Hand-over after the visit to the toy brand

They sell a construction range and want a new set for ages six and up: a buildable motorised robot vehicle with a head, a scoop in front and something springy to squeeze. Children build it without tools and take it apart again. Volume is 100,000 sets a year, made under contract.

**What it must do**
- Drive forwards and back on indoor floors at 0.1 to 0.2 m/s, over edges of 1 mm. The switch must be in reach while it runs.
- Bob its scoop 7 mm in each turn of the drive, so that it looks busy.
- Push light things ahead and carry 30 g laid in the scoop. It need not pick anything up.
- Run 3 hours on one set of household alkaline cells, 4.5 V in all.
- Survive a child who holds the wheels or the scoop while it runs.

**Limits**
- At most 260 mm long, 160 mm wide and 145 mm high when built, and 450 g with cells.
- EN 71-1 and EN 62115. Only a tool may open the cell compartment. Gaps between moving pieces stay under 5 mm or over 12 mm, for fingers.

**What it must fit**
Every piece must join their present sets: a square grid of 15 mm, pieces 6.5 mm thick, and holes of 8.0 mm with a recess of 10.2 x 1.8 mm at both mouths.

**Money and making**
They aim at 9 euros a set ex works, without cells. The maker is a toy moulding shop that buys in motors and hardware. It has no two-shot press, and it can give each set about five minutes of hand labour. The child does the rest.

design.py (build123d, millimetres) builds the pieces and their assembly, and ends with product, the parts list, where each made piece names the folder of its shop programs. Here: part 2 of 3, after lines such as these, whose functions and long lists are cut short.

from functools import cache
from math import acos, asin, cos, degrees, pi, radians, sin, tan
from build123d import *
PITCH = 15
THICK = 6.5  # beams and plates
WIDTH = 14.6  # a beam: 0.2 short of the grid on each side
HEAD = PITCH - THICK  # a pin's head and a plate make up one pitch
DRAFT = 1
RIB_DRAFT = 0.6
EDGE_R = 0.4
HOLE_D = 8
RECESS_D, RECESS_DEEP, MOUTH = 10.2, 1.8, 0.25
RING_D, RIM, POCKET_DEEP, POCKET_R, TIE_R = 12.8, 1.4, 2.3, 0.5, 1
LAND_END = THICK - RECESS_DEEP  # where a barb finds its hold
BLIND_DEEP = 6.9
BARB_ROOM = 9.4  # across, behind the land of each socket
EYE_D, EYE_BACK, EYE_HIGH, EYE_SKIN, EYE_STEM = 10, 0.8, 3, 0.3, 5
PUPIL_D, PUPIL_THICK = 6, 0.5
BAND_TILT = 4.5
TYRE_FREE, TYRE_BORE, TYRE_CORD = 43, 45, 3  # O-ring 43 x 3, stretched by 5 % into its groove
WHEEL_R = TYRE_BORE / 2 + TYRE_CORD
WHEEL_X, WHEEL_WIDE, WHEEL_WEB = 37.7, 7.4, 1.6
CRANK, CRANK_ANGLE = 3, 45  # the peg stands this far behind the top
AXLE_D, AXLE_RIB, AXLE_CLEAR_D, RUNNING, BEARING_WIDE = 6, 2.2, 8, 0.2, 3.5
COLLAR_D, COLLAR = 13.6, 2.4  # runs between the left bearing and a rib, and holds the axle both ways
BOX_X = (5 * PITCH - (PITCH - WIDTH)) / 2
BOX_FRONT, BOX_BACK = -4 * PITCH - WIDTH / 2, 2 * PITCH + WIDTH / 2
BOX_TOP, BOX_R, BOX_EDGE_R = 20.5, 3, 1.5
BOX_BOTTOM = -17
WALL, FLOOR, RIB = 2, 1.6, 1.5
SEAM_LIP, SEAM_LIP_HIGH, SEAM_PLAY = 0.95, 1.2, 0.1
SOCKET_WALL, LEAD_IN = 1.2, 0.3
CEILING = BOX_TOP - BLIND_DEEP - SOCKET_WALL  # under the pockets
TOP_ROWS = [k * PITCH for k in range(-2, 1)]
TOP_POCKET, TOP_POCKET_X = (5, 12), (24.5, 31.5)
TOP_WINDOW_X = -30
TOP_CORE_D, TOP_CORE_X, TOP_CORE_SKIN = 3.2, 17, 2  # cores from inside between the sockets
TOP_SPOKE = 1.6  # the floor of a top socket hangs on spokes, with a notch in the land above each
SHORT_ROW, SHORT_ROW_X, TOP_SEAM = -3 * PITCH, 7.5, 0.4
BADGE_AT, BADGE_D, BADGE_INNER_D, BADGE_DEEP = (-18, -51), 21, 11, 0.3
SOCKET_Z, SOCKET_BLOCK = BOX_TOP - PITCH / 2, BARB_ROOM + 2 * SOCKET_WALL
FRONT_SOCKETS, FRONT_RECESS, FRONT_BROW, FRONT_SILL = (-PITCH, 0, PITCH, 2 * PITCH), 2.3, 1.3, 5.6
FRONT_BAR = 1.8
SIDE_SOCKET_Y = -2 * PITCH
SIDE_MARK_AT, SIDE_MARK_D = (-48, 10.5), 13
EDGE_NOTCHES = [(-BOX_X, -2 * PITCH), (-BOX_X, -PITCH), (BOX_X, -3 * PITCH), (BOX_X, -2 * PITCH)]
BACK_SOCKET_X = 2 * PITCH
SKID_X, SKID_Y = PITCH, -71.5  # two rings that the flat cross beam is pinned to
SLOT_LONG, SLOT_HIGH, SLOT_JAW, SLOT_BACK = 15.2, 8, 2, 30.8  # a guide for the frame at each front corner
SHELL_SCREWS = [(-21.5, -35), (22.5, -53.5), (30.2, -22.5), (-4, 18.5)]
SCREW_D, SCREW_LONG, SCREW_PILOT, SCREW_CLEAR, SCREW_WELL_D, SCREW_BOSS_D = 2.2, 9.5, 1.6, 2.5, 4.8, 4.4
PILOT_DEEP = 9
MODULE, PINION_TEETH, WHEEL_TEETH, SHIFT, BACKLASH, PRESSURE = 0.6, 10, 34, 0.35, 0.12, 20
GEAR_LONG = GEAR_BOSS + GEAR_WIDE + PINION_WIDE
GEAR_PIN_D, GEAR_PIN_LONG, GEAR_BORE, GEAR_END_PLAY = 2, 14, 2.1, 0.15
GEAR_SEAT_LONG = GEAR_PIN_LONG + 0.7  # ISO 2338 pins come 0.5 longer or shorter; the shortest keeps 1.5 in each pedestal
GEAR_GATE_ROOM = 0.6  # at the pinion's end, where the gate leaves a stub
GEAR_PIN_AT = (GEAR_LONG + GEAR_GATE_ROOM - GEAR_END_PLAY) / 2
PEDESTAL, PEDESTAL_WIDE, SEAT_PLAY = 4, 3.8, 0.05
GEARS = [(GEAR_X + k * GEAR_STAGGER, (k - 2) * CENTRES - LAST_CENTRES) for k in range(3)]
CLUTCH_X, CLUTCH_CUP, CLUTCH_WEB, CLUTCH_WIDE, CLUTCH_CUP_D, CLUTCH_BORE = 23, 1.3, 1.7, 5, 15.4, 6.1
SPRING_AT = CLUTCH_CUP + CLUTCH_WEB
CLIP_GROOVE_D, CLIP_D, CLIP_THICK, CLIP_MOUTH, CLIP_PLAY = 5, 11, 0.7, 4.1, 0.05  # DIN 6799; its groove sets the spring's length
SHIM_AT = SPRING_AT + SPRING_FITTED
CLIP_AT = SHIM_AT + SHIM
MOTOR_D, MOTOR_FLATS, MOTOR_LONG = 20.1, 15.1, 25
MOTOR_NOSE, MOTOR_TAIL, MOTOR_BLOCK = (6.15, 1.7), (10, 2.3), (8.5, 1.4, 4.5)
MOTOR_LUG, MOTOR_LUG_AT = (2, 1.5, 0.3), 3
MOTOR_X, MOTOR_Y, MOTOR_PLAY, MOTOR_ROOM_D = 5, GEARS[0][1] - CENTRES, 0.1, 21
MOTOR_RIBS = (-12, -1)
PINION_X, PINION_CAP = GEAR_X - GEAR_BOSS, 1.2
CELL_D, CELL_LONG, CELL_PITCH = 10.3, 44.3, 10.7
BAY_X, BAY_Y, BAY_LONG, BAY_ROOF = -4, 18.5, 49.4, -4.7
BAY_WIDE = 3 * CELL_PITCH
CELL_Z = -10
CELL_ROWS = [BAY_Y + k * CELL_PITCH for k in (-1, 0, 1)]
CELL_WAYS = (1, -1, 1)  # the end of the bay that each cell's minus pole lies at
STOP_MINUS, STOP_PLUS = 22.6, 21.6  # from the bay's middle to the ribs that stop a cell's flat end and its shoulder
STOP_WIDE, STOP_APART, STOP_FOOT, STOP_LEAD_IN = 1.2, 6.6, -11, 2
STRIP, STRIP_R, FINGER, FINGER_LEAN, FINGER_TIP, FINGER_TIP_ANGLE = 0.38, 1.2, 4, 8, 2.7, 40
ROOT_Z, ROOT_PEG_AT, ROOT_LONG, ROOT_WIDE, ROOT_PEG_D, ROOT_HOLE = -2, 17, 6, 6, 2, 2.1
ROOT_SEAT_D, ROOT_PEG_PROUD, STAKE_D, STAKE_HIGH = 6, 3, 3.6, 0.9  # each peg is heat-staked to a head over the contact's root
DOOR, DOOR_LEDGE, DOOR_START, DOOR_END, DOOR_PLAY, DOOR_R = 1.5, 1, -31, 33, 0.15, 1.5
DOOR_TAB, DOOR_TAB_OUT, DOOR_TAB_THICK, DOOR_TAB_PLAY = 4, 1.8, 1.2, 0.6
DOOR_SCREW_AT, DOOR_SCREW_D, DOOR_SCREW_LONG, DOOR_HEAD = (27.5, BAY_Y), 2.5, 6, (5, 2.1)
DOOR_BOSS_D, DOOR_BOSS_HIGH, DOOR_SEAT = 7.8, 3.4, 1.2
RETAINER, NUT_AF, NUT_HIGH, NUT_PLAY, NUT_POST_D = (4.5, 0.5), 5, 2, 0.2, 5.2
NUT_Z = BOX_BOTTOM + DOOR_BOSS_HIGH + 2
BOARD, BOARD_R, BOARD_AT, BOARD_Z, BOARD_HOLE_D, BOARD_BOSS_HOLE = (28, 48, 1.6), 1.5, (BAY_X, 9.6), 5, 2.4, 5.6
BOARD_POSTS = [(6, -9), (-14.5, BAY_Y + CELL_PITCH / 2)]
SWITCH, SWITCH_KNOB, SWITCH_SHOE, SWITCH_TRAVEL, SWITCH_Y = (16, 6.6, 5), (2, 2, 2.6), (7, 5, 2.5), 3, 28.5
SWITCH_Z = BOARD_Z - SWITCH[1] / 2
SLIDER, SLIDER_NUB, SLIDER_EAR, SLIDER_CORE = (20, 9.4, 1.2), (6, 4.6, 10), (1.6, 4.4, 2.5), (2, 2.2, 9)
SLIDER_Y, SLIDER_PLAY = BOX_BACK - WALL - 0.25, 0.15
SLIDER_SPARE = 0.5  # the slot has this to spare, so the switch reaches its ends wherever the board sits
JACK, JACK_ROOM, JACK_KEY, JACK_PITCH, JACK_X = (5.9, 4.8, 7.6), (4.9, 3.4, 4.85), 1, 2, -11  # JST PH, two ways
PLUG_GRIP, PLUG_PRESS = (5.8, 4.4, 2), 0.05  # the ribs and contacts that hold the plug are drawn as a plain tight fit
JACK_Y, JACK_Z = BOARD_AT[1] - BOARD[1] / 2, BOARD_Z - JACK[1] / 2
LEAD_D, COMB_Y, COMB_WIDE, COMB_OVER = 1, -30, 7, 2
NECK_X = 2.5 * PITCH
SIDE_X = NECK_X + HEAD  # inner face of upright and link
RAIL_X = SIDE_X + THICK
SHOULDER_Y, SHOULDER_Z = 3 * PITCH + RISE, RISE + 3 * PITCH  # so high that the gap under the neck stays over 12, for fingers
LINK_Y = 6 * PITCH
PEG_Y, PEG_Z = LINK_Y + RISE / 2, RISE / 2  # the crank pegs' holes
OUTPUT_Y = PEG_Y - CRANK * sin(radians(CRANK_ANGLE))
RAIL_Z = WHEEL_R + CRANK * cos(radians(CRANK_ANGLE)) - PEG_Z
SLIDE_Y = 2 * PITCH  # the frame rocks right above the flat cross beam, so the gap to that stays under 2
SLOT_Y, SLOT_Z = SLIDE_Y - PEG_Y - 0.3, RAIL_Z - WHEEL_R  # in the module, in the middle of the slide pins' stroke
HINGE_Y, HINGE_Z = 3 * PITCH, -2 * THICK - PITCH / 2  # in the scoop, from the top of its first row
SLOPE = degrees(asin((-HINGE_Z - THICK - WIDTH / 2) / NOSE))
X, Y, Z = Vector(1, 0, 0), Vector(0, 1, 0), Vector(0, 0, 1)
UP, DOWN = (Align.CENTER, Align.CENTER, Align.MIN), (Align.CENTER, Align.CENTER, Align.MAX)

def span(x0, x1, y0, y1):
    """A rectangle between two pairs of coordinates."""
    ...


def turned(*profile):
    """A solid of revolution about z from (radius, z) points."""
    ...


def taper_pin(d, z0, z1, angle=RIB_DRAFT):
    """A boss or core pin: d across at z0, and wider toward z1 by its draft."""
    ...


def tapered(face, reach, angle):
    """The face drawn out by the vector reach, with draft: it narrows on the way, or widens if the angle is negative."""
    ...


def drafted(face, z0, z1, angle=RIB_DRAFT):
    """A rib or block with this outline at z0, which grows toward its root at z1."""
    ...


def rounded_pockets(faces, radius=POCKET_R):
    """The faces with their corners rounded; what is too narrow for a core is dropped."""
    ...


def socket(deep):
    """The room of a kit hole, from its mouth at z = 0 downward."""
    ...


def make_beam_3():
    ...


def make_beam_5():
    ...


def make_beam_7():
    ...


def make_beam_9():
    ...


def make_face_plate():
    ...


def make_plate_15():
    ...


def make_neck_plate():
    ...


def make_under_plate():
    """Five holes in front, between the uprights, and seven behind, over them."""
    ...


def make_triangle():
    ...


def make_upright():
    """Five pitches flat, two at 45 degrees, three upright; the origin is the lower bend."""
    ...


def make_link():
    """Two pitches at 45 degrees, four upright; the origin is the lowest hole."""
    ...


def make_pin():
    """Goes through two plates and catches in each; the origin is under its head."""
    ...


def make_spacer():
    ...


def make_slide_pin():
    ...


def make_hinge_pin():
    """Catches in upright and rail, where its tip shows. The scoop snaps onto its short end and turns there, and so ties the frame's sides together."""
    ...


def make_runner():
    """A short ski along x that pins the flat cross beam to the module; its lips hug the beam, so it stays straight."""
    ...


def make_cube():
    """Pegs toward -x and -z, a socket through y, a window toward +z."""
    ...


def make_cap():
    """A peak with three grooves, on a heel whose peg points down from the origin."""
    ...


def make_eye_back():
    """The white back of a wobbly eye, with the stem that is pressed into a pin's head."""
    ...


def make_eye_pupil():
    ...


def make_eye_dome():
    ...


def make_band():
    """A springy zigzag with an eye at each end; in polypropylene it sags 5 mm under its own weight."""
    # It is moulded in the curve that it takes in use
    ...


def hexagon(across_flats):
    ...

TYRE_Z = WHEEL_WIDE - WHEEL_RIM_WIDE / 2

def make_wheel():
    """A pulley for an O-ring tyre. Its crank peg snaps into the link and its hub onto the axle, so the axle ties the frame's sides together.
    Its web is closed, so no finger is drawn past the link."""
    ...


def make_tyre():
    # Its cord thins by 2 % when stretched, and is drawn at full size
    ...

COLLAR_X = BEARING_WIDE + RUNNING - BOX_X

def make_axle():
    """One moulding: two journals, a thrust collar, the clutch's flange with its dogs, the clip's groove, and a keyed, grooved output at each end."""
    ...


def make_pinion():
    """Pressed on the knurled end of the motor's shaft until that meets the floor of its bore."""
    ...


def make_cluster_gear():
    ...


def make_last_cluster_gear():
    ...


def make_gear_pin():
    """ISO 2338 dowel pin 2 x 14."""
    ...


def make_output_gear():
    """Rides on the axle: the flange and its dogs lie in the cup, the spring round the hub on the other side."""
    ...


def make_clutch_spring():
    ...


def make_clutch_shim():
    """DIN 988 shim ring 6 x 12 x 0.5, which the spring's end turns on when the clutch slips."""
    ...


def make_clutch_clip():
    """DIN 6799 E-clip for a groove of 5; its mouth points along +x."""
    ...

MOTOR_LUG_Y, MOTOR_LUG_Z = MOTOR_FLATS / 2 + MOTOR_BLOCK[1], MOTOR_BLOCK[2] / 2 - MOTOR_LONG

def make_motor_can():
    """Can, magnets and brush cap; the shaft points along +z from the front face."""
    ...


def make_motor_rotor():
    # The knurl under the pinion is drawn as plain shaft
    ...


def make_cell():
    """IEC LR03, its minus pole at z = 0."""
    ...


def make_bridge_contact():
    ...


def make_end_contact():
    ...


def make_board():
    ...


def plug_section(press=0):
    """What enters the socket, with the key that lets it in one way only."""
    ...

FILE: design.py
def make_motor_socket():
    """JST S2B-PH-K; its mouth is at z = 0."""
    with BuildPart() as part:
        Box(*JACK, align=DOWN)
        extrude(plug_section(), amount=-JACK_ROOM[2], mode=Mode.SUBTRACT)
    return part.part


def make_motor_plug():
    """JST PHR-2, on the motor's leads."""
    with BuildPart() as part:
        extrude(plug_section(PLUG_PRESS), amount=-JACK_ROOM[2])
        Box(*PLUG_GRIP, align=UP)
    return part.part


def make_switch_body():
    with BuildPart() as part:
        Box(*SWITCH, align=UP)
        with Locations((0, 0, SWITCH[2])):
            Box(SWITCH_KNOB[0] + 2 * SWITCH_TRAVEL, SWITCH_KNOB[1] + 0.1, 1, align=DOWN, mode=Mode.SUBTRACT)
        with Locations((0, 0, SWITCH[2] - 0.5)):
            Box(SWITCH_SHOE[0] + 2 * SWITCH_TRAVEL, SWITCH_SHOE[1] + 0.1, SWITCH_SHOE[2] + 0.1, align=DOWN, mode=Mode.SUBTRACT)
    return part.part


def make_switch_knob():
    with BuildPart() as part, Locations((0, 0, SWITCH[2] - 0.55)):
        Box(*SWITCH_KNOB[:2], SWITCH_KNOB[2] + 0.55, align=UP)
        Box(*SWITCH_SHOE, align=DOWN)
    return part.part


SLIDER_FOOT = BAY_ROOF + RIB + 0.1


def make_slider():
    """Its nub points along -z, out through the seam; the switch's knob comes down between its two ears."""
    with BuildPart() as part:
        with BuildSketch(), Locations((0, SLIDER_FOOT)):
            RectangleRounded(*SLIDER[:2], 1, align=(Align.CENTER, Align.MIN))
        extrude(amount=SLIDER[2])
        with BuildSketch():
            RectangleRounded(*SLIDER_NUB[:2], POCKET_R)
        extrude(amount=-SLIDER_NUB[2], taper=DRAFT)
        fillet(part.edges().group_by(Axis.Z)[0], EDGE_R)
        with BuildSketch(Plane.XY.offset(SLIDER[2])) as ears:
            with Locations((0, SWITCH_Z)), GridLocations(SWITCH_KNOB[0] + SLIDER_PLAY + SLIDER_EAR[0], 0, 2, 1):
                Rectangle(*SLIDER_EAR[:2])
            chamfer(ears.vertices().group_by(Axis.Y)[-1], POCKET_R)
        extrude(amount=SLIDER_EAR[2])
        with BuildSketch(Plane.XY.offset(SLIDER[2])):
            RectangleRounded(*SLIDER_CORE[:2], POCKET_R)
        extrude(amount=-SLIDER_CORE[2], taper=DRAFT, mode=Mode.SUBTRACT)
    return part.part


def pan_screw(d, long, head_d, head, point):
    """A cross-recess pan head screw; the origin is under its head."""
    with BuildPart() as part:
        Cylinder(head_d / 2, head, align=UP)
        fillet(part.edges().sort_by(Axis.Z)[-1], head * 0.45)
        add(turned((0, 0), (d / 2, 0), (d / 2, point[1] - long), (point[0] / 2, -long), (0, -long)))
        with BuildSketch(Plane.XY.offset(head)), PolarLocations(0, 2, angular_range=180):
            Rectangle(head_d * 0.55, d / 4)
        extrude(amount=-head * 0.6, mode=Mode.SUBTRACT)
    return part.part


def make_tapping_screw():
    return pan_screw(SCREW_D, SCREW_LONG, 4.2, 1.8, point=(0.4, 1.8))


def make_door_screw():
    return pan_screw(DOOR_SCREW_D, DOOR_SCREW_LONG, *DOOR_HEAD, point=(1.9, 0.3))


def make_retainer():
    with BuildPart() as part:
        Cylinder(RETAINER[0] / 2, RETAINER[1], align=UP)
        Hole(DOOR_SCREW_D / 2)
    return part.part


def make_nut():
    """ISO 4032 M2.5."""
    with BuildPart() as part:
        extrude(hexagon(NUT_AF), amount=NUT_HIGH)
        Hole(DOOR_SCREW_D / 2)
    return part.part


# ---------------------------------------------------------------- the module's shells

INNER_FRONT = BOX_FRONT + FRONT_RECESS + RIB
BAY_LEFT, BAY_RIGHT = BAY_X - BAY_LONG / 2, BAY_X + BAY_LONG / 2
DOOR_TABS = [BAY_Y - CELL_PITCH / 2, BAY_Y + CELL_PITCH / 2]
ROOT_PEGS = [(BAY_X + way * ROOT_PEG_AT, y) for way in (-1, 1) for y in CELL_ROWS]
SKID_SOCKETS = [(way * SKID_X, SKID_Y) for way in (-1, 1)]
TOP_SOCKETS = [(x, y) for y in TOP_ROWS for x in (-PITCH, 0, PITCH)] + [(PITCH, SHORT_ROW)]
SIDE_LAND = LAND_END - (PITCH - WIDTH) / 2  # from a side of the module, which stops short of the grid, to where a barb finds its hold
SIDE_DEEP = THICK
GUIDE_TOP, GUIDE_END = SLOT_Z + SLOT_HIGH / 2 + SLOT_JAW, SLOT_LONG / 2 + SLOT_JAW
SLIDER_SLOT = SLIDER_NUB[0] + 2 * (SWITCH_TRAVEL + SLIDER_SPARE)


def box_outline(inset=0):
    with BuildSketch() as outline, Locations((0, (BOX_FRONT + BOX_BACK) / 2)):
        RectangleRounded(2 * (BOX_X - inset), BOX_BACK - BOX_FRONT - 2 * inset, max(BOX_R - inset, POCKET_R))
    return outline.sketch


def pedestals():
    """The plans of the pedestals at both ends of each gear pin."""
    return [
        span(start, start + PEDESTAL, y - PEDESTAL_WIDE / 2, y + PEDESTAL_WIDE / 2)
        for x, y in GEARS for start in (x - GEAR_END_PLAY - PEDESTAL, x + GEAR_LONG + GEAR_GATE_ROOM)]


def shared_ribs(root):
    """What both shells have on the seam: bearings, thrust rib, the walls of the lower side socket, motor saddles and gear pedestals."""
    thrust, socket_back = COLLAR_X + COLLAR + RUNNING, SIDE_DEEP + 1 - BOX_X
    at_axle, at_socket = (-COLLAR_D / 2, COLLAR_D / 2), (SIDE_SOCKET_Y - RING_D / 2, SIDE_SOCKET_Y + RING_D / 2)
    plans = [span(way * (BOX_X - BEARING_WIDE), way * BOX_X, *at_axle) for way in (-1, 1)]
    plans.append(span(thrust, thrust + RIB, *at_axle))
    plans += [span(-BOX_X, SIDE_LAND - 0.1 - BOX_X, *at_socket), span(socket_back, socket_back + RIB, *at_socket)]
    for x in (MOTOR_X + GEAR_END_PLAY, MOTOR_X - MOTOR_LONG - GEAR_END_PLAY - RIB):
        plans.append(span(x, x + RIB, BOX_FRONT + 1, MOTOR_Y + MOTOR_TAIL[0] / 2 + RIB))
    return [drafted(plan, 0, root) for plan in plans + pedestals()]


def seat(d, x0, x1, y=0):
    """A bore along x on the seam, with a lead-in at the lips of each half."""
    lip = d / 2 + LEAD_IN
    with BuildPart() as part:
        with BuildSketch(Plane.YZ.offset(x0)), Locations((y, 0)):
            Polygon((-lip, 0), (0, -lip), (lip, 0), (0, lip), align=None)
            Rectangle(2 * lip, d * 0.6, mode=Mode.INTERSECT)
            Circle(d / 2)
        extrude(amount=x1 - x0)
    return part.part


def slider_slot():
    """Its ends lean away from the seam."""
    with BuildSketch() as slot:
        for turn in (0, 180):
            Trapezoid(SLIDER_SLOT + EDGE_R, SLIDER_NUB[1] / 2 + SLIDER_PLAY, 85, rotation=turn, align=(Align.CENTER, Align.MIN))
    return Plane((BOARD_AT[0], BOX_BACK, 0), x_dir=X, z_dir=Y) * slot.sketch


@cache
def shared_seats():
    """Bores and slots on the seam; each shell has half of them."""
    with BuildPart() as part:
        add(seat(AXLE_D + RUNNING, -BOX_X - 1, BOX_X + 1))
        add(seat(AXLE_CLEAR_D, COLLAR_X + 1, CLUTCH_X))
        for x, y in GEARS:
            add(seat(GEAR_PIN_D + SEAT_PLAY, x + GEAR_PIN_AT - GEAR_SEAT_LONG / 2, x + GEAR_PIN_AT + GEAR_SEAT_LONG / 2, y))
        for x, (d, _) in ((MOTOR_X, MOTOR_NOSE), (MOTOR_X - MOTOR_LONG, MOTOR_TAIL)):
            add(seat(d + SEAT_PLAY, x - 1.5 * RIB, x + 1.5 * RIB, MOTOR_Y))
        with Locations(LOW_SIDE_PLANE):
            add(socket(SIDE_LAND + EDGE_R))
        extrude(slider_slot(), amount=WALL + 0.2, both=True)
    return part.part


def end_lead_ins():
    """Chamfers on the seam, on the faces that gears, motor and thrust collar drop in between."""
    gaps = [(x - GEAR_END_PLAY, x + GEAR_LONG + GEAR_GATE_ROOM, y, PEDESTAL_WIDE + 0.5) for x, y in GEARS]
    gaps.append((MOTOR_X - MOTOR_LONG - GEAR_END_PLAY, MOTOR_X + GEAR_END_PLAY, MOTOR_Y, MOTOR_D))
    gaps.append((COLLAR_X - RUNNING, COLLAR_X + COLLAR + RUNNING, 0, COLLAR_D + 0.5))
    with BuildPart() as part:
        for x0, x1, y, wide in gaps:
            with Locations((x0, y, 0), (x1, y, 0)):
                Box(EDGE_R, wide, EDGE_R, rotation=(0, 45, 0))
    return part.part


def seam_lip(play=0):
    """The lower shell's lip inside the seam; with play, its room in the upper shell."""
    with BuildPart() as part:
        with BuildSketch():
            add(box_outline(WALL - SEAM_LIP - play))
            add(box_outline(WALL + play), mode=Mode.SUBTRACT)
            add(span(-BOX_X, BOX_X, BOX_FRONT, INNER_FRONT + 2 * RIB - play), mode=Mode.SUBTRACT)
            Rectangle(2 * BOX_X, COLLAR_D + 2 * RIB - 2 * play, mode=Mode.SUBTRACT)
            with Locations((-BOX_X, SIDE_SOCKET_Y), (BOARD_AT[0], BOX_BACK)):
                Rectangle(RING_D + 2 * RIB - 2 * play, RING_D + 2 * RIB - 2 * play, mode=Mode.SUBTRACT)
        extrude(amount=SEAM_LIP_HIGH + play)
    return part.part


def face_plane(origin, outward):
    return Plane(origin, x_dir=Z.cross(outward), z_dir=outward)


FRONT_PLANE = face_plane((0, BOX_FRONT, 0), -Y)
BACK_PLANES = [face_plane((way * BACK_SOCKET_X, BOX_BACK, SOCKET_Z), Y) for way in (-1, 1)]
SIDE_PLANE, LOW_SIDE_PLANE = (face_plane((-BOX_X, SIDE_SOCKET_Y, z), -X) for z in (SOCKET_Z, 0))
MARK_PLANE = face_plane((-BOX_X + SIDE_MARK_AT[1] * tan(radians(DRAFT)), *SIDE_MARK_AT), -X)


def front_field():
    """The sunken part of the front, with the gap in the bar above it."""
    with BuildSketch() as field:
        add(span(-BOX_X + BOX_R, BOX_X - BOX_R, FRONT_SILL, BOX_TOP - FRONT_BROW - FRONT_BAR))
        add(span(-PITCH + RING_D / 2 - 0.5, 0.5 - RING_D / 2, SOCKET_Z, BOX_TOP))
    return field.sketch


@cache
def front_cores():
    """Four sockets and the recess round them."""
    centres = [(x, SOCKET_Z) for x in FRONT_SOCKETS]
    with BuildPart() as part:
        with BuildSketch(FRONT_PLANE):
            add(front_field())
            with Locations(centres):
                Circle(RING_D / 2, mode=Mode.SUBTRACT)
        extrude(amount=-FRONT_RECESS)
        with Locations(FRONT_PLANE), Locations(centres):
            add(socket(SIDE_LAND + EDGE_R))
    return part.part


@cache
def side_cores():
    with BuildPart() as part:
        with Locations(SIDE_PLANE):
            add(socket(SIDE_LAND + EDGE_R))
        with Locations(MARK_PLANE):
            Cylinder(SIDE_MARK_D / 2, 2 * BADGE_DEEP)
    return part.part


@cache
def back_cores():
    with BuildPart() as part, Locations(BACK_PLANES):
        add(socket(SIDE_LAND + EDGE_R))
    return part.part


def side_barb_rooms():
    """Pockets from inside, behind the lands of the front sockets and the upper side socket."""
    half = BARB_ROOM / 2
    plans = [span(x - half, x + half, BOX_FRONT + SIDE_LAND, BOX_FRONT + SIDE_DEEP) for x in FRONT_SOCKETS]
    plans.append(span(SIDE_LAND - BOX_X, SIDE_DEEP - 0.1 - BOX_X, SIDE_SOCKET_Y - half, SIDE_SOCKET_Y + half))
    return [drafted(plan, SOCKET_Z + half, MOTOR_FLATS / 2) for plan in plans]


@cache
def top_barb_rooms():
    """A ring under the land of each top socket. Gives what is cored from inside, and what from above, over spokes and pedestals."""
    land, low = BOX_TOP - LAND_END, CEILING - 0.1
    with BuildPart() as bridges:
        with BuildSketch():
            with Locations(TOP_SOCKETS):
                Rectangle(RING_D, TOP_SPOKE)
            add([plan.scale(1.1, about=plan.center()) for plan in pedestals()])
        extrude(amount=BOX_TOP)
    with BuildPart() as from_inside:
        with Locations(TOP_SOCKETS):
            add(turned((HOLE_D / 2 - 0.1, low), (RECESS_D / 2, low), (RECESS_D / 2 - 0.06, land), (HOLE_D / 2 - 0.04, land)))
        add(bridges.part, mode=Mode.SUBTRACT)
    with BuildPart() as from_above:
        with Locations(TOP_SOCKETS):
            add(taper_pin(BARB_ROOM, BOX_TOP - BLIND_DEEP, BOX_TOP - 1))
        add(bridges.part, mode=Mode.INTERSECT)
    return from_inside.part, from_above.part


@cache
def upper_form():
    """The upper shell as one solid, with all that is sunk into its top."""
    top = Plane.XY.offset(BOX_TOP)
    half = TOP_POCKET[1] / 2
    with BuildSketch() as between:
        for y in TOP_ROWS:
            add(span(TOP_WINDOW_X if y == SIDE_SOCKET_Y else -PITCH, PITCH, y - half, y + half))
        add(span(SHORT_ROW_X, PITCH, SHORT_ROW - half, SHORT_ROW + half))
        with Locations(TOP_SOCKETS):
            Circle(RING_D / 2, mode=Mode.SUBTRACT)
    with BuildSketch() as pockets:
        add(rounded_pockets(between.faces()))
        for y in [SHORT_ROW, *TOP_ROWS]:
            with Locations([(way * x, y) for way in (-1, 1) for x in TOP_POCKET_X if way > 0 or y > SIDE_SOCKET_Y]):
                RectangleRounded(*TOP_POCKET, POCKET_R)
    with BuildSketch(Plane.YZ) as brow:  # the step along the front edge, with its blend
        step = BOX_FRONT + FRONT_RECESS
        Polygon((BOX_FRONT - 1, BOX_TOP - FRONT_BROW), (step, BOX_TOP - FRONT_BROW), (step, BOX_TOP), (step + RIB, BOX_TOP), (step + RIB, BOX_TOP + 1), (BOX_FRONT - 1, BOX_TOP + 1), align=None)
        fillet(brow.vertices().sort_by_distance((step, BOX_TOP, 0))[0], 2 * EDGE_R)
    with BuildPart() as part:
        add(tapered(box_outline(), Z * BOX_TOP, DRAFT))
        fillet(part.edges().group_by(Axis.Z)[-1], BOX_EDGE_R)
        extrude(brow.sketch, amount=2 * BOX_X, both=True, mode=Mode.SUBTRACT)
        with Locations(top), Locations(EDGE_NOTCHES):
            Box(2 * FRONT_RECESS, TOP_POCKET[1], 2 * FRONT_BROW, mode=Mode.SUBTRACT)
        add([tapered(top * face, -Z * BLIND_DEEP, RIB_DRAFT) for face in pockets.faces()], mode=Mode.SUBTRACT)
        with Locations(top), Locations(TOP_SOCKETS):
            add(socket(BLIND_DEEP), mode=Mode.SUBTRACT)
        add(top_barb_rooms()[1], mode=Mode.SUBTRACT)
        with BuildSketch(top):
            with Locations(BADGE_AT):
                Circle(BADGE_D / 2)
                Circle(BADGE_INNER_D / 2, mode=Mode.SUBTRACT)
            add(span(SHORT_ROW_X - RIB - TOP_SEAM, SHORT_ROW_X - RIB, BOX_FRONT, SHORT_ROW + half))
        extrude(amount=-BADGE_DEEP, mode=Mode.SUBTRACT)
    return part.part


def upper_room():
    roof = BOX_TOP - FLOOR
    rows_start, rows_end = TOP_ROWS[0] - TOP_POCKET[1] / 2 - RIB, TOP_ROWS[-1] + TOP_POCKET[1] / 2 + RIB
    with BuildPart() as part:
        with BuildSketch():
            add(box_outline(WALL))
            add(span(-BOX_X, BOX_X, BOX_FRONT, INNER_FRONT), mode=Mode.SUBTRACT)
        extrude(amount=roof, taper=DRAFT)
        with Locations(Plane((MOTOR_X - MOTOR_LONG / 2, MOTOR_Y, 0), z_dir=X)):
            Cylinder(MOTOR_ROOM_D / 2, MOTOR_LONG + RIB)
        solid = shared_ribs(roof)
        solid.append(drafted(span(-BOX_X, BOX_X, rows_start, rows_end), CEILING, roof))
        solid.append(drafted(span(SHORT_ROW_X - RIB, BOX_X, rows_start - PITCH, 0), CEILING, roof))
        hanging = [span(x - RIB / 2, x + RIB / 2, BOX_FRONT, MOTOR_Y + MOTOR_TAIL[0] / 2) for x in MOTOR_RIBS]
        for x in FRONT_SOCKETS:  # blocks that carry the sockets across the pull
            hanging.append(span(x - SOCKET_BLOCK / 2, x + SOCKET_BLOCK / 2, BOX_FRONT, BOX_FRONT + SIDE_DEEP + SOCKET_WALL))
        for x in (-BACK_SOCKET_X, BACK_SOCKET_X):
            hanging.append(span(x - SOCKET_BLOCK / 2, x + SOCKET_BLOCK / 2, BOX_BACK - SIDE_LAND, BOX_BACK))
        hanging.append(span(-BOX_X, SIDE_DEEP + RIB - BOX_X, SIDE_SOCKET_Y - SOCKET_BLOCK / 2, SIDE_SOCKET_Y + SOCKET_BLOCK / 2))
        solid += [drafted(plan, MOTOR_FLATS / 2 + MOTOR_PLAY, roof) for plan in hanging]
        solid += [Pos(at) * taper_pin(SCREW_BOSS_D, 0, roof) for at in SHELL_SCREWS]
        add(solid, mode=Mode.SUBTRACT)
    return part.part


def make_upper_shell():
    with BuildPart() as part:
        add(upper_form())
        add(upper_room(), mode=Mode.SUBTRACT)
        with Locations((PITCH, SHORT_ROW + PITCH / 2), *[(x, y + PITCH / 2) for y in TOP_ROWS[:-1] for x in (-TOP_CORE_X, 0, TOP_CORE_X)]):
            add(taper_pin(TOP_CORE_D, BOX_TOP - TOP_CORE_SKIN, CEILING), mode=Mode.SUBTRACT)
        with Locations(DOOR_SCREW_AT):  # a tube that keeps the door's nut in its pocket against the screwdriver's push
            add(taper_pin(NUT_POST_D, NUT_Z + NUT_HIGH + NUT_PLAY, BOX_TOP - 1))
            add(taper_pin(DOOR_SCREW_D + NUT_PLAY, PILOT_DEEP, NUT_Z), mode=Mode.SUBTRACT)
        with Locations(SHELL_SCREWS):
            add(taper_pin(SCREW_PILOT, PILOT_DEEP, 0), mode=Mode.SUBTRACT)
        for cut in (shared_seats(), end_lead_ins(), seam_lip(SEAM_PLAY), front_cores(), side_cores(), back_cores(), side_barb_rooms(), top_barb_rooms()[0]):
            add(cut, mode=Mode.SUBTRACT)
    return part.part


# The lower shell and its door


def door_outline(play=0):
    with BuildSketch() as outline:
        add(span(DOOR_START + play, DOOR_END - play, BAY_Y - BAY_WIDE / 2 - DOOR_LEDGE + play, BAY_Y + BAY_WIDE / 2 + DOOR_LEDGE - play))
        fillet(outline.vertices(), DOOR_R - play)
    return outline.sketch


def tab_ways(start, end, play=DOOR_TAB_PLAY):
    with BuildSketch() as ways, Locations([((start + end) / 2, y) for y in DOOR_TABS]):
        Rectangle(end - start, DOOR_TAB + play)
    return ways.sketch


def ring_plan(way):
    """A ring for a runner's peg, tied to the front wall."""
    with BuildSketch() as plan, Locations((way * SKID_X, SKID_Y)):
        Circle(RING_D / 2)
        Rectangle(RING_D, RING_D / 2, align=(Align.CENTER, Align.MIN))
    return plan.sketch


def guide_plan(way):
    """The lug at a front corner that a slide pin runs in."""
    with BuildSketch() as plan:
        add(span(way * (SLOT_BACK - RIB), way * (BOX_X - 0.1), SLOT_Y - GUIDE_END, SLOT_Y + GUIDE_END))
        fillet(plan.vertices().group_by(Axis.Y)[0], RIB)
    return plan.sketch


def guide_slot(way, long=PITCH):
    with BuildSketch(Plane.YZ.offset(way * SLOT_BACK)) as slot, Locations((SLOT_Y, SLOT_Z)):
        SlotOverall(SLOT_LONG, SLOT_HIGH)
    return tapered(slot.sketch, way * long * X, -RIB_DRAFT)


def cell_stop(reach):
    """A rib on the bay's end wall, beside a contact: a cell that is knocked along the bay meets it before the finger takes a set."""
    plan = span(reach, BAY_LONG / 2 + 1, -STOP_WIDE / 2, STOP_WIDE / 2)
    with BuildPart() as part:
        add(drafted(plan, STOP_FOOT - 2 * STOP_LEAD_IN, BAY_ROOF + 1))
        split(bisect_by=Plane((reach, 0, STOP_FOOT), z_dir=(STOP_LEAD_IN, 0, BAY_LONG / 2 - reach)))
    return part.part


@cache
def lower_form():
    """The lower shell as one solid, with all that is sunk into it from below."""
    seat = BOX_BOTTOM + DOOR_BOSS_HIGH
    with BuildPart() as part:
        add(tapered(box_outline(), Z * BOX_BOTTOM, DRAFT))
        fillet(part.edges().group_by(Axis.Z)[0], BOX_EDGE_R)
        for way in (-1, 1):
            add(tapered(Plane.XY.offset(GUIDE_TOP) * guide_plan(way), -Z * (SLOT_HIGH + 2 * SLOT_JAW), DRAFT))
            add(tapered(Plane.XY.offset(BOX_BOTTOM + THICK) * ring_plan(way), -Z * THICK, DRAFT))
            add(drafted(span(way * SKID_X - RING_D / 2 + 0.2, way * SKID_X + RING_D / 2 - 0.2, BOX_FRONT, BOX_FRONT + 1), 0, BOX_BOTTOM + THICK))
        with Locations(SKID_SOCKETS), Locations(Plane(Z * BOX_BOTTOM, z_dir=-Z)):
            add(socket(LAND_END), mode=Mode.SUBTRACT)
        add(drafted(span(BAY_LEFT, BAY_RIGHT, BAY_Y - BAY_WIDE / 2, BAY_Y + BAY_WIDE / 2), BAY_ROOF, BOX_BOTTOM), mode=Mode.SUBTRACT)
        for y, minus in zip(CELL_ROWS, CELL_WAYS):
            for way, reach in ((minus, STOP_MINUS), (-minus, STOP_PLUS)):
                with Locations(Plane((BAY_X, y, 0), x_dir=way * X, z_dir=Z)), GridLocations(0, STOP_APART, 1, 2):
                    add(cell_stop(reach))
        for y in DOOR_TABS:  # ridges between the cells
            with BuildSketch(Plane.YZ.offset(BAY_X)), Locations((y, BAY_ROOF)):
                Trapezoid(2.4, 2.2, 72, rotation=180, align=(Align.CENTER, Align.MIN))
            extrude(amount=ROOT_PEG_AT, both=True)
        extrude(Plane.XY.offset(BOX_BOTTOM) * door_outline(), amount=DOOR, mode=Mode.SUBTRACT)
        extrude(Plane.XY.offset(BOX_BOTTOM) * tab_ways(DOOR_START, BAY_LEFT + 1), amount=DOOR + DOOR_TAB_THICK + DOOR_TAB_PLAY, mode=Mode.SUBTRACT)
        with Locations(DOOR_SCREW_AT):
            add(taper_pin(DOOR_BOSS_D + 4 * DOOR_PLAY, seat, BOX_BOTTOM, DRAFT), mode=Mode.SUBTRACT)
            add(taper_pin(RETAINER[0] + 4 * DOOR_PLAY, seat + RETAINER[1] + 2 * DOOR_PLAY, seat), mode=Mode.SUBTRACT)
        with Locations(SHELL_SCREWS):
            add(taper_pin(SCREW_WELL_D, -FLOOR, BOX_BOTTOM), mode=Mode.SUBTRACT)
    return part.part


def lower_room():
    floor = BOX_BOTTOM + FLOOR
    with BuildPart() as part:
        add(tapered(box_outline(WALL), Z * floor, DRAFT))
        solid = shared_ribs(floor)
        solid += [drafted(span(way * (SLOT_BACK - RIB), way * BOX_X, BOX_FRONT, SLOT_Y + GUIDE_END), GUIDE_TOP, floor) for way in (-1, 1)]
        solid += [drafted(span(x - RIB / 2, x + RIB / 2, BOX_FRONT, MOTOR_Y + MOTOR_TAIL[0] / 2), -MOTOR_FLATS / 2 - MOTOR_PLAY, floor) for x in MOTOR_RIBS]
        solid.append(drafted(span(BAY_LEFT - RIB, BAY_RIGHT + RIB, BAY_Y - BAY_WIDE / 2 - RIB, BOX_BACK), BAY_ROOF + RIB, floor))
        solid.append(drafted(span(-BOX_X, BOX_X, BAY_Y - BAY_WIDE / 2 - RIB - DOOR_LEDGE, BOX_BACK), BOX_BOTTOM + DOOR + RIB, floor))
        solid.append(drafted(span(BAY_RIGHT, BOX_X, BAY_Y - DOOR_BOSS_D / 2 - RIB, BAY_Y + DOOR_BOSS_D / 2 + RIB), NUT_Z, floor))
        solid.append(Pos(DOOR_SCREW_AT) * taper_pin(DOOR_BOSS_D + 0.6, NUT_Z + NUT_HIGH, floor))
        solid += [Pos(at) * taper_pin(SCREW_WELL_D + 2 * RIB - 0.4, 0, floor) for at in SHELL_SCREWS]
        slider_rail = span(BOARD_AT[0] - SLIDER[0] / 2, BOARD_AT[0] + SLIDER[0] / 2, -SOCKET_WALL, 0)
        solid.append(drafted(Pos(0, SLIDER_Y - SLIDER[2] - RUNNING) * slider_rail, SLIDER_FOOT + 2, BAY_ROOF))
        solid += [Pos(at) * taper_pin(ROOT_SEAT_D, ROOT_Z, BAY_ROOF) for at in ROOT_PEGS]
        add(solid, mode=Mode.SUBTRACT)
    return part.part


@cache
def lower_shell_blank():
    """The lower shell as it is moulded, with straight pegs for the contacts."""
    with BuildPart() as part:
        add(lower_form())
        add(lower_room(), mode=Mode.SUBTRACT)
        add(seam_lip())
        with Locations(ROOT_PEGS):
            add(taper_pin(ROOT_PEG_D - 0.08, ROOT_Z + STRIP + ROOT_PEG_PROUD, ROOT_Z))
        for (x, y), root in zip(BOARD_POSTS, (BOX_BOTTOM + 1, BAY_ROOF + 1)):
            with Locations((x, y)):
                add(taper_pin(SCREW_BOSS_D, BOARD_Z, root))
        comb = span(JACK_X - COMB_WIDE / 2, JACK_X + COMB_WIDE / 2, COMB_Y - RIB / 2, COMB_Y + RIB / 2)  # grips the motor's leads
        add(drafted(comb, JACK_Z + COMB_OVER, BOX_BOTTOM + 1))
        with BuildSketch(Plane.XZ.offset(-COMB_Y)), Locations((JACK_X, JACK_Z - LEAD_D / 2)):
            Trapezoid(JACK_PITCH + LEAD_D, 2 * COMB_OVER, 92, align=(Align.CENTER, Align.MIN))
        extrude(amount=RIB, both=True, mode=Mode.SUBTRACT)
        for cut in (shared_seats(), end_lead_ins(), guide_slot(-1), guide_slot(1)):
            add(cut, mode=Mode.SUBTRACT)
        with Locations(SKID_SOCKETS):
            add(taper_pin(BARB_ROOM, BOX_BOTTOM + LAND_END, 0), mode=Mode.SUBTRACT)
        with Locations(SHELL_SCREWS):
            Hole(SCREW_CLEAR / 2)
        with Locations([(*at, BOARD_Z) for at in BOARD_POSTS]):
            add(taper_pin(SCREW_PILOT, -PILOT_DEEP, 0), mode=Mode.SUBTRACT)
        with Locations((*DOOR_SCREW_AT, NUT_Z)):
            Hole(DOOR_SCREW_D / 2 + 0.2)
        extrude(Pos(*DOOR_SCREW_AT, NUT_Z) * hexagon(NUT_AF + NUT_PLAY), amount=NUT_HIGH, mode=Mode.SUBTRACT)
        with BuildSketch(Plane.XY.offset(BAY_ROOF)):  # windows for the contacts' fingers
            for way in (-1, 1):
                for y in CELL_ROWS:
                    add(span(BAY_X + way * (CELL_LONG / 2 - 1), BAY_X + way * BAY_LONG / 2, y - FINGER / 2 - 0.4, y + FINGER / 2 + 0.4))
        extrude(amount=RIB, mode=Mode.SUBTRACT)
        notches = tab_ways(DOOR_START - DOOR_TAB_OUT - DOOR_TAB_PLAY, DOOR_START)  # over the ledges that the door's tabs hook on
        extrude(Plane.XY.offset(BOX_BOTTOM + DOOR - DOOR_PLAY) * notches, amount=RIB + DOOR_PLAY, mode=Mode.SUBTRACT)
    return part.part


def make_lower_shell():
    """With the pegs heat-staked over the contacts' roots."""
    with BuildPart() as part:
        add(lower_shell_blank())
        with Locations([(*at, ROOT_Z + STRIP) for at in ROOT_PEGS]):
            Cylinder(STAKE_D / 2, ROOT_PEG_PROUD, align=UP, mode=Mode.SUBTRACT)
            Cylinder(STAKE_D / 2, STAKE_HIGH, align=UP)
    return part.part

def make_door():
    """Hooks in with two tabs, and is shut by a captive screw; its outside is at z = 0."""
    with BuildPart() as part:
        extrude(door_outline(DOOR_PLAY), amount=DOOR)
        extrude(Plane.XY.offset(DOOR) * tab_ways(DOOR_START - DOOR_TAB_OUT, BAY_LEFT, play=0), amount=DOOR_TAB_THICK)
        with Locations(DOOR_SCREW_AT):
            add(taper_pin(DOOR_BOSS_D, DOOR_BOSS_HIGH, DOOR, DRAFT))
            add(taper_pin(DOOR_HEAD[0] + EDGE_R, DOOR_BOSS_HIGH - DOOR_SEAT, 0, DRAFT), mode=Mode.SUBTRACT)
            Hole(DOOR_SCREW_D / 2 + 0.15)
    return part.part


# ---------------------------------------------------------------- the build

BOX = Pos(0, OUTPUT_Y, WHEEL_R)
FRAME = Pos(0, 0, RAIL_Z)
SCOOP = FRAME * Rot(SLOPE, 0, 0) * Pos(0, -HINGE_Y, -HINGE_Z)
NECK = FRAME * Pos(0, SHOULDER_Y, SHOULDER_Z)
BROW = NECK * Pos(0, PITCH, PITCH + THICK)  # between the lower head cubes
CRANK_WAY = Vector(0, sin(radians(CRANK_ANGLE)), cos(radians(CRANK_ANGLE)))
SIDES = (-1, 1)
HALF, SKIN = PITCH / 2, THICK / 2


def place(frame, origin, z_dir=Z, x_dir=X, turn=0):
    return frame * Plane(origin, x_dir=x_dir, z_dir=z_dir).location * Rot(0, 0, turn)


def point(frame, *at):
    return list((frame * Pos(*at)).position)


def along(frame, *way):
    return list((frame * Pos(*way)).position - frame.position)


def copies(name, *numbers):
    return [f"{name}-{n}" for n in numbers]


if __name__ == "__main__":
    beam_5, beam_7, beam_9, plate_15 = make_beam_5(), make_beam_7(), make_beam_9(), make_plate_15()
    triangle, upright, link, cube, pin, spacer = make_triangle(), make_upright(), make_link(), make_cube(), make_pin(), make_spacer()
    slide_pin, eye_back, eye_pupil, eye_dome = make_slide_pin(), make_eye_back(), make_eye_pupil(), make_eye_dome()
    wheel, tyre, cluster_gear, gear_pin = make_wheel(), make_tyre(), make_cluster_gear(), make_gear_pin()
    cell, bridge_contact, end_contact, tapping_screw = make_cell(), make_bridge_contact(), make_end_contact(), make_tapping_screw()
    eye_y = -HALF - THICK - HEAD
    board_place = place(BOX, (*BOARD_AT, BOARD_Z + BOARD[2]), -Z)
    switch_place = place(BOX, (BOARD_AT[0], SWITCH_Y - SWITCH[2] / 2, SWITCH_Z), Y)
    jack_place = place(BOX, (JACK_X, JACK_Y, JACK_Z), -Y)
    hinge_pin, runner = make_hinge_pin(), make_runner()

    assembly = Compound(children=[
        BOX * make_lower_shell(),  # Lower shell-1
        BOX * make_upper_shell(),  # Upper shell-1
        *[place(BOX, (*at, -FLOOR), -Z) * tapping_screw for at in SHELL_SCREWS],  # Tapping screw
        *[place(BOX, (*at, BOARD_Z + BOARD[2])) * tapping_screw for at in BOARD_POSTS],  # Tapping screw
        place(BOX, (MOTOR_X, MOTOR_Y, 0), X, Y) * make_motor_can(),  # Motor can-1
        place(BOX, (MOTOR_X, MOTOR_Y, 0), X, Y) * make_motor_rotor(),  # Motor rotor-1
        place(BOX, (PINION_X, MOTOR_Y, 0), X, Y) * make_pinion(),  # Pinion-1
        *[place(BOX, (x, y, 0), X, Y) * cluster_gear for x, y in GEARS[:2]],  # Cluster gear
        place(BOX, (*GEARS[2], 0), X, Y) * make_last_cluster_gear(),  # Last cluster gear-1
        *[place(BOX, (x + GEAR_PIN_AT - GEAR_PIN_LONG / 2, y, 0), X, Y) * gear_pin for x, y in GEARS],  # Gear pin
        place(BOX, (CLUTCH_X, 0, 0), X, Y) * make_output_gear(),  # Output gear-1
        place(BOX, (CLUTCH_X + SPRING_AT, 0, 0), X, Y) * make_clutch_spring(),  # Clutch spring-1
        place(BOX, (CLUTCH_X + SHIM_AT, 0, 0), X, Y) * make_clutch_shim(),  # Clutch shim-1
        place(BOX, (CLUTCH_X + CLIP_AT, 0, 0), X, Y) * make_clutch_clip(),  # Clutch clip-1
        place(BOX, (0, 0, 0), X, CRANK_WAY) * make_axle(),  # Axle-1
        *[place(BOX, (s * WHEEL_X, 0, 0), s * X, CRANK_WAY) * wheel for s in SIDES],  # Wheel
        *[place(BOX, (s * (WHEEL_X + TYRE_Z), 0, 0), X, Y) * tyre for s in SIDES],  # Tyre
        *[place(BOX, (BAY_X + s * CELL_LONG / 2, y, CELL_Z), -s * X, Y) * cell for s, y in zip(CELL_WAYS, CELL_ROWS)],  # Cell
        *[place(BOX, (BAY_X, BAY_Y - s * CELL_PITCH / 2, ROOT_Z), Z, s * X) * bridge_contact for s in SIDES],  # Bridge contact
        *[place(BOX, (BAY_X, BAY_Y + s * CELL_PITCH, ROOT_Z), Z, s * X) * end_contact for s in SIDES],  # End contact
        board_place * make_board(),  # Switch board-1
        switch_place * make_switch_body(),  # Switch body-1
        switch_place * make_switch_knob(),  # Switch knob-1
        jack_place * make_motor_socket(),  # Motor socket-1
        jack_place * make_motor_plug(),  # Motor plug-1
        place(BOX, (BOARD_AT[0], SLIDER_Y, 0), -Y) * make_slider(),  # Slider-1
        place(BOX, (0, 0, BOX_BOTTOM)) * make_door(),  # Battery door-1
        place(BOX, (*DOOR_SCREW_AT, BOX_BOTTOM + DOOR_BOSS_HIGH - DOOR_SEAT), -Z) * make_door_screw(),  # Door screw-1
        place(BOX, (*DOOR_SCREW_AT, BOX_BOTTOM + DOOR_BOSS_HIGH)) * make_retainer(),  # Screw retainer-1
        place(BOX, (*DOOR_SCREW_AT, NUT_Z)) * make_nut(),  # Door nut-1
        *[place(FRAME, (s * (RAIL_X + SKIN), 4 * PITCH, 0), X, -Y) * beam_9 for s in SIDES],  # Nine-hole beam
        place(BOX, (0, SKID_Y, BOX_BOTTOM - SKIN)) * beam_9,  # Nine-hole beam-3
        *[place(FRAME, (s * (SIDE_X + SKIN), 3 * PITCH, 0), X, Y) * upright for s in SIDES],  # Upright
        *[place(FRAME, (s * (SIDE_X + SKIN), LINK_Y, 0), X, Y) * link for s in SIDES],  # Link
        *[place(SCOOP, (s * 2 * PITCH, 2 * PITCH, -SKIN)) * plate_15 for s in SIDES],  # Fifteen-hole plate
        place(SCOOP, (0, 3.5 * PITCH, -3 * SKIN)) * make_under_plate(),  # Under plate-1
        place(SCOOP, (0, 0, -3 * SKIN)) * beam_7,  # Seven-hole beam-1
        place(SCOOP, (0, 3.5 * PITCH - SKIN, HALF), -Y, -X) * beam_7,  # Seven-hole beam-2
        place(SCOOP, (0, 2 * PITCH, -SKIN), Z, Y) * beam_5,  # Five-hole beam-1
        *[place(NECK, (0, y - HALF - SKIN, 0), -Y) * beam_5 for y in (0, 3 * PITCH)],  # Five-hole beam
        place(SCOOP, (0, HALF + SKIN, HALF), Y) * beam_5,  # Five-hole beam-4
        place(BROW, (0, 0, 1.5 * PITCH + SKIN)) * make_beam_3(),  # Three-hole beam-1
        *[place(SCOOP, (s * (3.5 * PITCH + SKIN), 2 * PITCH, -HALF), -X, -Y) * triangle for s in SIDES],  # Triangle
        *[place(BROW, (s * (1.5 * PITCH + SKIN), 0, 0), X, Y) * triangle for s in SIDES],  # Triangle
        place(NECK, (0, 1.5 * PITCH, HALF + SKIN)) * make_neck_plate(),  # Neck plate-1
        place(BOX, (0, 2.5 * PITCH + SKIN, SOCKET_Z + PITCH), -Y, Z) * plate_15,  # Fifteen-hole plate-3
        place(BROW, (0, -HALF - SKIN, HALF), -Y) * make_face_plate(),  # Face plate-1
        place(BROW, (0, 0, 1.5 * PITCH + THICK)) * make_cap(),  # Cap-1
        FRAME * Pos(0, SHOULDER_Y, SHOULDER_Z - PITCH) * Rot(BAND_TILT, 0, 0) * make_band(),  # Zigzag band-1
        *[place(SCOOP, (-3 * PITCH, k * PITCH, HALF)) * cube for k in (1, 2)],  # Red cube
        *[place(SCOOP, (3 * PITCH, k * PITCH, HALF), -X, Z) * cube for k in (1, 2)],  # Red cube
        *[place(SCOOP, (s * 3 * PITCH, 4 * PITCH, HALF), Y, Z) * cube for s in SIDES],  # Red cube
        place(SCOOP, (0, 4 * PITCH, HALF), Z, Y) * cube,  # Red cube-7
        *[place(NECK, (s * 2 * PITCH, y, 0), -Z, Y) * cube for y in (0, 3 * PITCH) for s in SIDES],  # Red cube
        *[place(BROW, (s * PITCH, 0, 0), Z, -s * X) * cube for s in SIDES],  # Red cube
        *[place(SCOOP, (s * 2 * PITCH, 0, HALF), Z, -Y) * cube for s in SIDES],  # Red cube
        *[place(SCOOP, (s * 2 * PITCH, HINGE_Y, HINGE_Z), -Z, Y) * cube for s in SIDES],  # Black cube
        *[place(BROW, (s * PITCH, 0, PITCH), -Z, -s * X) * cube for s in SIDES],  # Black cube
        *[place(SCOOP, (k * PITCH, 0, -2 * THICK)) * pin for k in (-3, -1, 0, 1, 3)],  # Pin
        *[place(SCOOP, (s * PITCH, 4 * PITCH, -2 * THICK)) * pin for s in SIDES],  # Pin
        *[place(FRAME, (s * (RAIL_X + THICK), k * PITCH, 0), -s * X, Z) * pin for s in SIDES for k in (1, 3, 6)],  # Pin
        *[place(NECK, (s * (RAIL_X + THICK), 0, -PITCH), -s * X, Z) * pin for s in SIDES],  # Pin
        *[place(BROW, (s * PITCH, -HALF - THICK, 0), Y, X, turn) * pin for s, turn in zip(SIDES, (0, 30))],  # Pin
        *[place(BOX, (s * BACK_SOCKET_X, 2.5 * PITCH + THICK, SOCKET_Z), -Y) * pin for s in SIDES],  # Pin
        *[place(SCOOP, (k * PITCH, HINGE_Y, -2 * THICK)) * pin for k in (-1, 0, 1)],  # Pin
        *[place(NECK, (s * (NECK_X + HEAD / 2), y, 0), X, Y) * spacer for y in (0, 3 * PITCH) for s in SIDES],  # Grey spacer
        *[place(BOX, (*at, BOX_BOTTOM - THICK), Z, Y) * runner for at in SKID_SOCKETS],  # Runner
        *[place(FRAME, (s * (NECK_X + HEAD / 2), SLIDE_Y, 0), s * X, Z) * slide_pin for s in SIDES],  # Slide pin
        *[place(FRAME, (s * (NECK_X + HEAD / 2), 0, 0), s * X, Z) * hinge_pin for s in SIDES],  # Hinge pin
        *[place(BROW, (s * PITCH, eye_y, 0), -Y) * eye_back for s in SIDES],  # Eye back
        *[place(BROW, (s * PITCH, eye_y, -(EYE_D - PUPIL_D) / 2 + 2 * EYE_SKIN), -Y) * eye_pupil for s in SIDES],  # Eye pupil
        *[place(BROW, (s * PITCH, eye_y, 0), -Y) * eye_dome for s in SIDES],  # Eye dome
    ])

    RED, BLUE, DARK, BLACK = "#e01c14 plastic", "#3db8da plastic", "#2c3231 plastic", "#141615 plastic"
    GREY, PALE, WHITE = "#ab9ba3 plastic", "#c6bcc2 plastic", "#eeece4 plastic"
    POM = "acetal (POM)"
    MOTOR = "brushed DC motor, 130 frame, 4.5 V, 8250 rpm, stall 3.1 mN m 0.8 A, suppressed by a varistor disc, shaft end knurled, with leads"
    SLIDE_SWITCH = "slide switch 2P3T, side knob, with detents, 6 V 1 A"
    EYE = "wobbly eye 10 mm with ribbed stem"

    def made(folder, finish, material="ABS", **more):
        return {"folder": folder, "material": material, "finish": finish, **more}

    def snaps(holder, *held):
        return [[holder, other, "snap"] for other in held]

    def put(names, way=None, travel=None, **more):
        return {"put": names if isinstance(names, list) else [names], **({"from": list(way), "travel": travel} if way else {}), **more}

    def rolled_in(name, y, count, module, lift=3):
        """A gear is laid into the teeth of the pinion ahead of it, and rolls down round that into its seats."""
        r = module * count / 2
        pole = point(BOX, 0, y - r, lift / 2 * PINION_TEETH / (PINION_TEETH + count))
        return put(name, turn={"at": pole, "axis": [1, 0, 0], "angle": degrees(lift / r)}, path=[[0, 2.2 * module, module], [0, 0, 25]])

    def hinge(name, on, moves, at, **more):
        return {"name": name, "type": "hinge", "on": on, "moves": moves, "at": at, "axis": [1, 0, 0], **more}

    def lead(finish, *through):
        return {"d": LEAD_D, "finish": finish, "through": [["module", point(BOX, *at), list(way)] for at, way in through]}

    def from_comb(way):
        """The end of a motor lead: through the comb, straight into the plug."""
        x = JACK_X + way * JACK_PITCH / 2
        return ((x, COMB_Y - 1, JACK_Z), Y), ((x, JACK_Y - PLUG_GRIP[2], JACK_Z), Y)

    scoop_up, scoop_down, scoop_ahead = along(SCOOP, 0, 0, 1), along(SCOOP, 0, 0, -1), along(SCOOP, 0, -1, 0)
    scoop_behind = along(SCOOP, 0, 1, 0)
    lug_x, lug_top = MOTOR_X + MOTOR_LUG_Z, MOTOR_LUG_Y + MOTOR_LUG[1] / 2

    def side_group(name, k, s):
        """A rail with its upright and link, the scoop's hinge pin, and the pin that slides in the module's guide."""
        return {"group": name, "steps": [
            put(f"Nine-hole beam-{k}"),
            put([f"Upright-{k}", f"Link-{k}"], -s * X, 10),
            put(copies("Pin", *range(5 + 3 * k, 8 + 3 * k)), s * X, 16),
            put([f"Slide pin-{k}", f"Hinge pin-{k}"], -s * X, 16)]}

    product = {
        "name": "Collector toy robot from a motorised construction kit",
        "yearly": 100000,
        "pieces": {
            "Three-hole beam": made("beam_3", BLACK),
            "Five-hole beam": made("beam_5", DARK),
            "Seven-hole beam": made("beam_7", DARK),
            "Nine-hole beam": made("beam_9", DARK),
            "Upright": made("upright", RED),
            "Link": made("link", DARK),
            "Face plate": made("face_plate", BLUE),
            "Fifteen-hole plate": made("plate_15", BLUE),
            "Neck plate": made("neck_plate", BLUE),
            "Under plate": made("under_plate", DARK),
            "Triangle": made("triangle", RED),
            "Red cube": made("cube", RED, POM),
            "Black cube": made("cube", BLACK, POM),
            "Pin": made("pin", BLACK, POM),
            "Grey spacer": made("spacer", PALE, POM),
            "Slide pin": made("slide_pin", PALE, POM),
            "Hinge pin": made("hinge_pin", BLACK, POM),
            "Runner": made("runner", BLACK, POM),
            "Cap": made("cap", "#45463f plastic", "PP"),
            "Zigzag band": made("band", "#d42026 plastic", "PP"),
            "Wheel": made("wheel", GREY, POM),
            "Upper shell": made("upper_shell", GREY),
            "Lower shell": made("lower_shell", GREY, set=True),
            "Battery door": made("door", GREY),
            "Slider": made("slider", BLACK),
            "Pinion": made("pinion", WHITE, POM),
            "Cluster gear": made("cluster_gear", WHITE, POM),
            "Last cluster gear": made("last_cluster_gear", BLACK, POM),
            "Output gear": made("output_gear", WHITE, POM),
            "Clutch spring": made("clutch_spring", "steel", "spring steel"),
            "Axle": made("axle", WHITE, POM),
            "Bridge contact": made("bridge_contact", "nickel", "phosphor bronze", flexible=True),
            "End contact": made("end_contact", "nickel", "phosphor bronze", flexible=True),
            "Switch board": made("board", "green plastic", "FR4"),
            "Motor can": {"bought": MOTOR, "finish": "zinc steel", "material": "steel", "grams": 12},
            "Motor rotor": {"bought": MOTOR, "finish": "steel", "material": "steel", "grams": 5},
            "Switch body": {"bought": SLIDE_SWITCH, "finish": "steel", "material": "steel", "grams": 0.8},
            "Switch knob": {"bought": SLIDE_SWITCH, "finish": BLACK, "material": "PA6", "grams": 0.1},
            "Eye back": {"bought": EYE, "finish": "white plastic", "material": "PS", "grams": 0.2},
            "Eye pupil": {"bought": EYE, "finish": BLACK, "material": "PS", "grams": 0.02},
            "Eye dome": {"bought": EYE, "finish": "clear", "material": "PET", "grams": 0.04},
            "Cell": {"bought": "CELL AAA"},
            "Tyre": {"bought": f"ORING {TYRE_FREE}x{TYRE_CORD}"},
            "Gear pin": {"bought": f"ISO2338 {GEAR_PIN_D}x{GEAR_PIN_LONG}"},
            "Tapping screw": {"bought": f"TAPPING {SCREW_D}x{SCREW_LONG}"},
            "Door screw": {"bought": f"ISO7045 M{DOOR_SCREW_D}x{DOOR_SCREW_LONG}"},
            "Door nut": {"bought": f"ISO4032 M{DOOR_SCREW_D}"},
            "Clutch clip": {"bought": f"DIN6799 {CLIP_GROOVE_D}"},
            "Clutch shim": {"bought": "shim ring DIN 988 6 x 12 x 0.5", "finish": "steel", "material": "steel", "grams": 0.3},
            "Motor socket": {"bought": "board socket JST S2B-PH-K, 2 ways, 2 A", "finish": "white plastic", "material": "PA6", "grams": 0.15},
            "Motor plug": {"bought": "crimp plug JST PHR-2, 2 ways, 2 A", "finish": "white plastic", "material": "PA6", "grams": 0.1},
            "Screw retainer": {"bought": "nylon retaining washer for M2.5", "finish": "white plastic", "material": "PA6", "grams": 0.01},
        },
        "bodies": {
            "module": ["Lower shell-1"],
            "rotor": ["Motor rotor-1", "Pinion-1"],
            **{f"gear {k}": [f"Cluster gear-{k}"] for k in (1, 2)},
            "gear 3": ["Last cluster gear-1"],
            # The output gear lifts 0.7 mm and turns on the axle when the clutch slips; here the clutch is shut
            "wheels": ["Axle-1", "Output gear-1", "Clutch spring-1", "Clutch shim-1", "Clutch clip-1", *copies("Wheel", 1, 2), *copies("Tyre", 1, 2)],
            "slider": ["Switch knob-1", "Slider-1"],
            "frame": [
                *copies("Nine-hole beam", 1, 2), *copies("Upright", 1, 2), *copies("Link", 1, 2), *copies("Five-hole beam", 2, 3),
                "Three-hole beam-1", *copies("Triangle", 3, 4), "Neck plate-1", "Face plate-1", "Cap-1", "Zigzag band-1",
                *copies("Red cube", *range(8, 14)), *copies("Black cube", 3, 4), *copies("Pin", *range(8, 18)), *copies("Grey spacer", 1, 2, 3, 4),
                *copies("Slide pin", 1, 2), *copies("Hinge pin", 1, 2), *[f"Eye {part}-{k}" for part in ("back", "pupil", "dome") for k in (1, 2)]],
            "scoop": [
                *copies("Fifteen-hole plate", 1, 2), "Under plate-1", *copies("Seven-hole beam", 1, 2), *copies("Five-hole beam", 1, 4),
                *copies("Triangle", 1, 2), *copies("Red cube", *range(1, 8), 14, 15), *copies("Black cube", 1, 2), *copies("Pin", *range(1, 8), 20, 21, 22)],
        },
        "joins": [
            ["Pinion-1", "Motor rotor-1", "press"],
            *[[wheel, "Axle-1", how] for wheel in copies("Wheel", 1, 2) for how in ("press", "snap")],
            ["Clutch clip-1", "Axle-1", "snap"],
            *[[part, "Switch board-1", "solder"] for part in ("Switch body-1", "Motor socket-1", *copies("End contact", 1, 2))],
            *[["Lower shell-1", part, "stake"] for part in (*copies("Bridge contact", 1, 2), *copies("End contact", 1, 2))],
            ["Motor plug-1", "Motor socket-1", "press"],
            *[j for k in (1, 2) for j in snaps(f"Runner-{k}", "Lower shell-1", "Nine-hole beam-3")],
            *[j for k in (18, 19) for j in snaps(f"Pin-{k}", "Fifteen-hole plate-3", "Upper shell-1")],
            *[j for k, top in enumerate(["Fifteen-hole plate-1"] * 2 + ["Five-hole beam-1"] + ["Fifteen-hole plate-2"] * 2, 1) for j in snaps(f"Pin-{k}", "Seven-hole beam-1", top)],
            *snaps("Red cube-7", "Five-hole beam-1", "Seven-hole beam-2"),
            *snaps("Pin-21", "Under plate-1", "Five-hole beam-1"),
            *snaps("Cap-1", "Three-hole beam-1"),
            *[j for k in (1, 2) for j in (
                *snaps(f"Pin-{5 + k}", "Under plate-1", f"Fifteen-hole plate-{k}"),
                *snaps(f"Red cube-{2 * k - 1}", f"Fifteen-hole plate-{k}", f"Triangle-{k}"),
                *snaps(f"Red cube-{2 * k}", f"Fifteen-hole plate-{k}", f"Triangle-{k}"),
                *snaps(f"Red cube-{4 + k}", f"Fifteen-hole plate-{k}", "Seven-hole beam-2"),
                *snaps(f"Black cube-{k}", "Under plate-1"),
                *snaps(f"Pin-{18 + 2 * k}", "Under plate-1", f"Fifteen-hole plate-{k}"),
                *snaps(f"Red cube-{13 + k}", f"Fifteen-hole plate-{k}", "Five-hole beam-4"),
                *snaps(f"Hinge pin-{k}", f"Upright-{k}", f"Nine-hole beam-{k}", f"Black cube-{k}"),
                *snaps(f"Wheel-{k}", f"Link-{k}"),
                *snaps(f"Pin-{5 + 3 * k}", f"Nine-hole beam-{k}", f"Upright-{k}"),
                *snaps(f"Pin-{6 + 3 * k}", f"Nine-hole beam-{k}", f"Upright-{k}"),
                *snaps(f"Pin-{7 + 3 * k}", f"Nine-hole beam-{k}", f"Link-{k}"),
                *snaps(f"Slide pin-{k}", f"Upright-{k}"),
                *snaps(f"Red cube-{7 + k}", "Neck plate-1", "Five-hole beam-2"),
                *snaps(f"Red cube-{9 + k}", "Neck plate-1", "Five-hole beam-3"),
                *snaps(f"Red cube-{11 + k}", "Neck plate-1", f"Triangle-{2 + k}"),
                *snaps(f"Black cube-{2 + k}", "Three-hole beam-1", f"Triangle-{2 + k}"),
                *snaps(f"Grey spacer-{k}", f"Red cube-{7 + k}", f"Upright-{k}"),
                *snaps(f"Grey spacer-{2 + k}", f"Red cube-{9 + k}", f"Link-{k}"),
                *snaps(f"Pin-{13 + k}", "Zigzag band-1", f"Upright-{k}"),
                *snaps(f"Pin-{15 + k}", "Face plate-1", f"Red cube-{11 + k}"),
                [f"Eye back-{k}", f"Pin-{15 + k}", "press"])],
        ],
        "joints": [
            hinge("output", "module", "wheels", point(BOX, 0, 0, 0)),
            *[hinge(f"gear {k}", "module", f"gear {k}", point(BOX, x, y, 0)) for k, (x, y) in enumerate(GEARS, 1)],
            hinge("rotor", "module", "rotor", point(BOX, MOTOR_X, MOTOR_Y, 0)),
            hinge("crank peg", "wheels", "frame", point(FRAME, 0, PEG_Y, PEG_Z)),
            {**hinge("scoop", "frame", "scoop", point(FRAME, 0, 0, 0), range=[0, 13.5], holds_by="hand"), "axis": [-1, 0, 0]},
            {"name": "switch", "type": "slide", "on": "module", "moves": "slider", "at": point(BOX, BOARD_AT[0], SWITCH_Y, SWITCH_Z), "axis": [1, 0, 0],
             "range": [-SWITCH_TRAVEL, SWITCH_TRAVEL], "holds_by": ["Switch knob-1", "Switch body-1"]},
        ],
        "loops": [{"between": ["module", "frame"], "type": "slot", "at": point(FRAME, 0, SLIDE_Y, 0), "axis": [1, 0, 0], "along": [0, 1, 0]}],
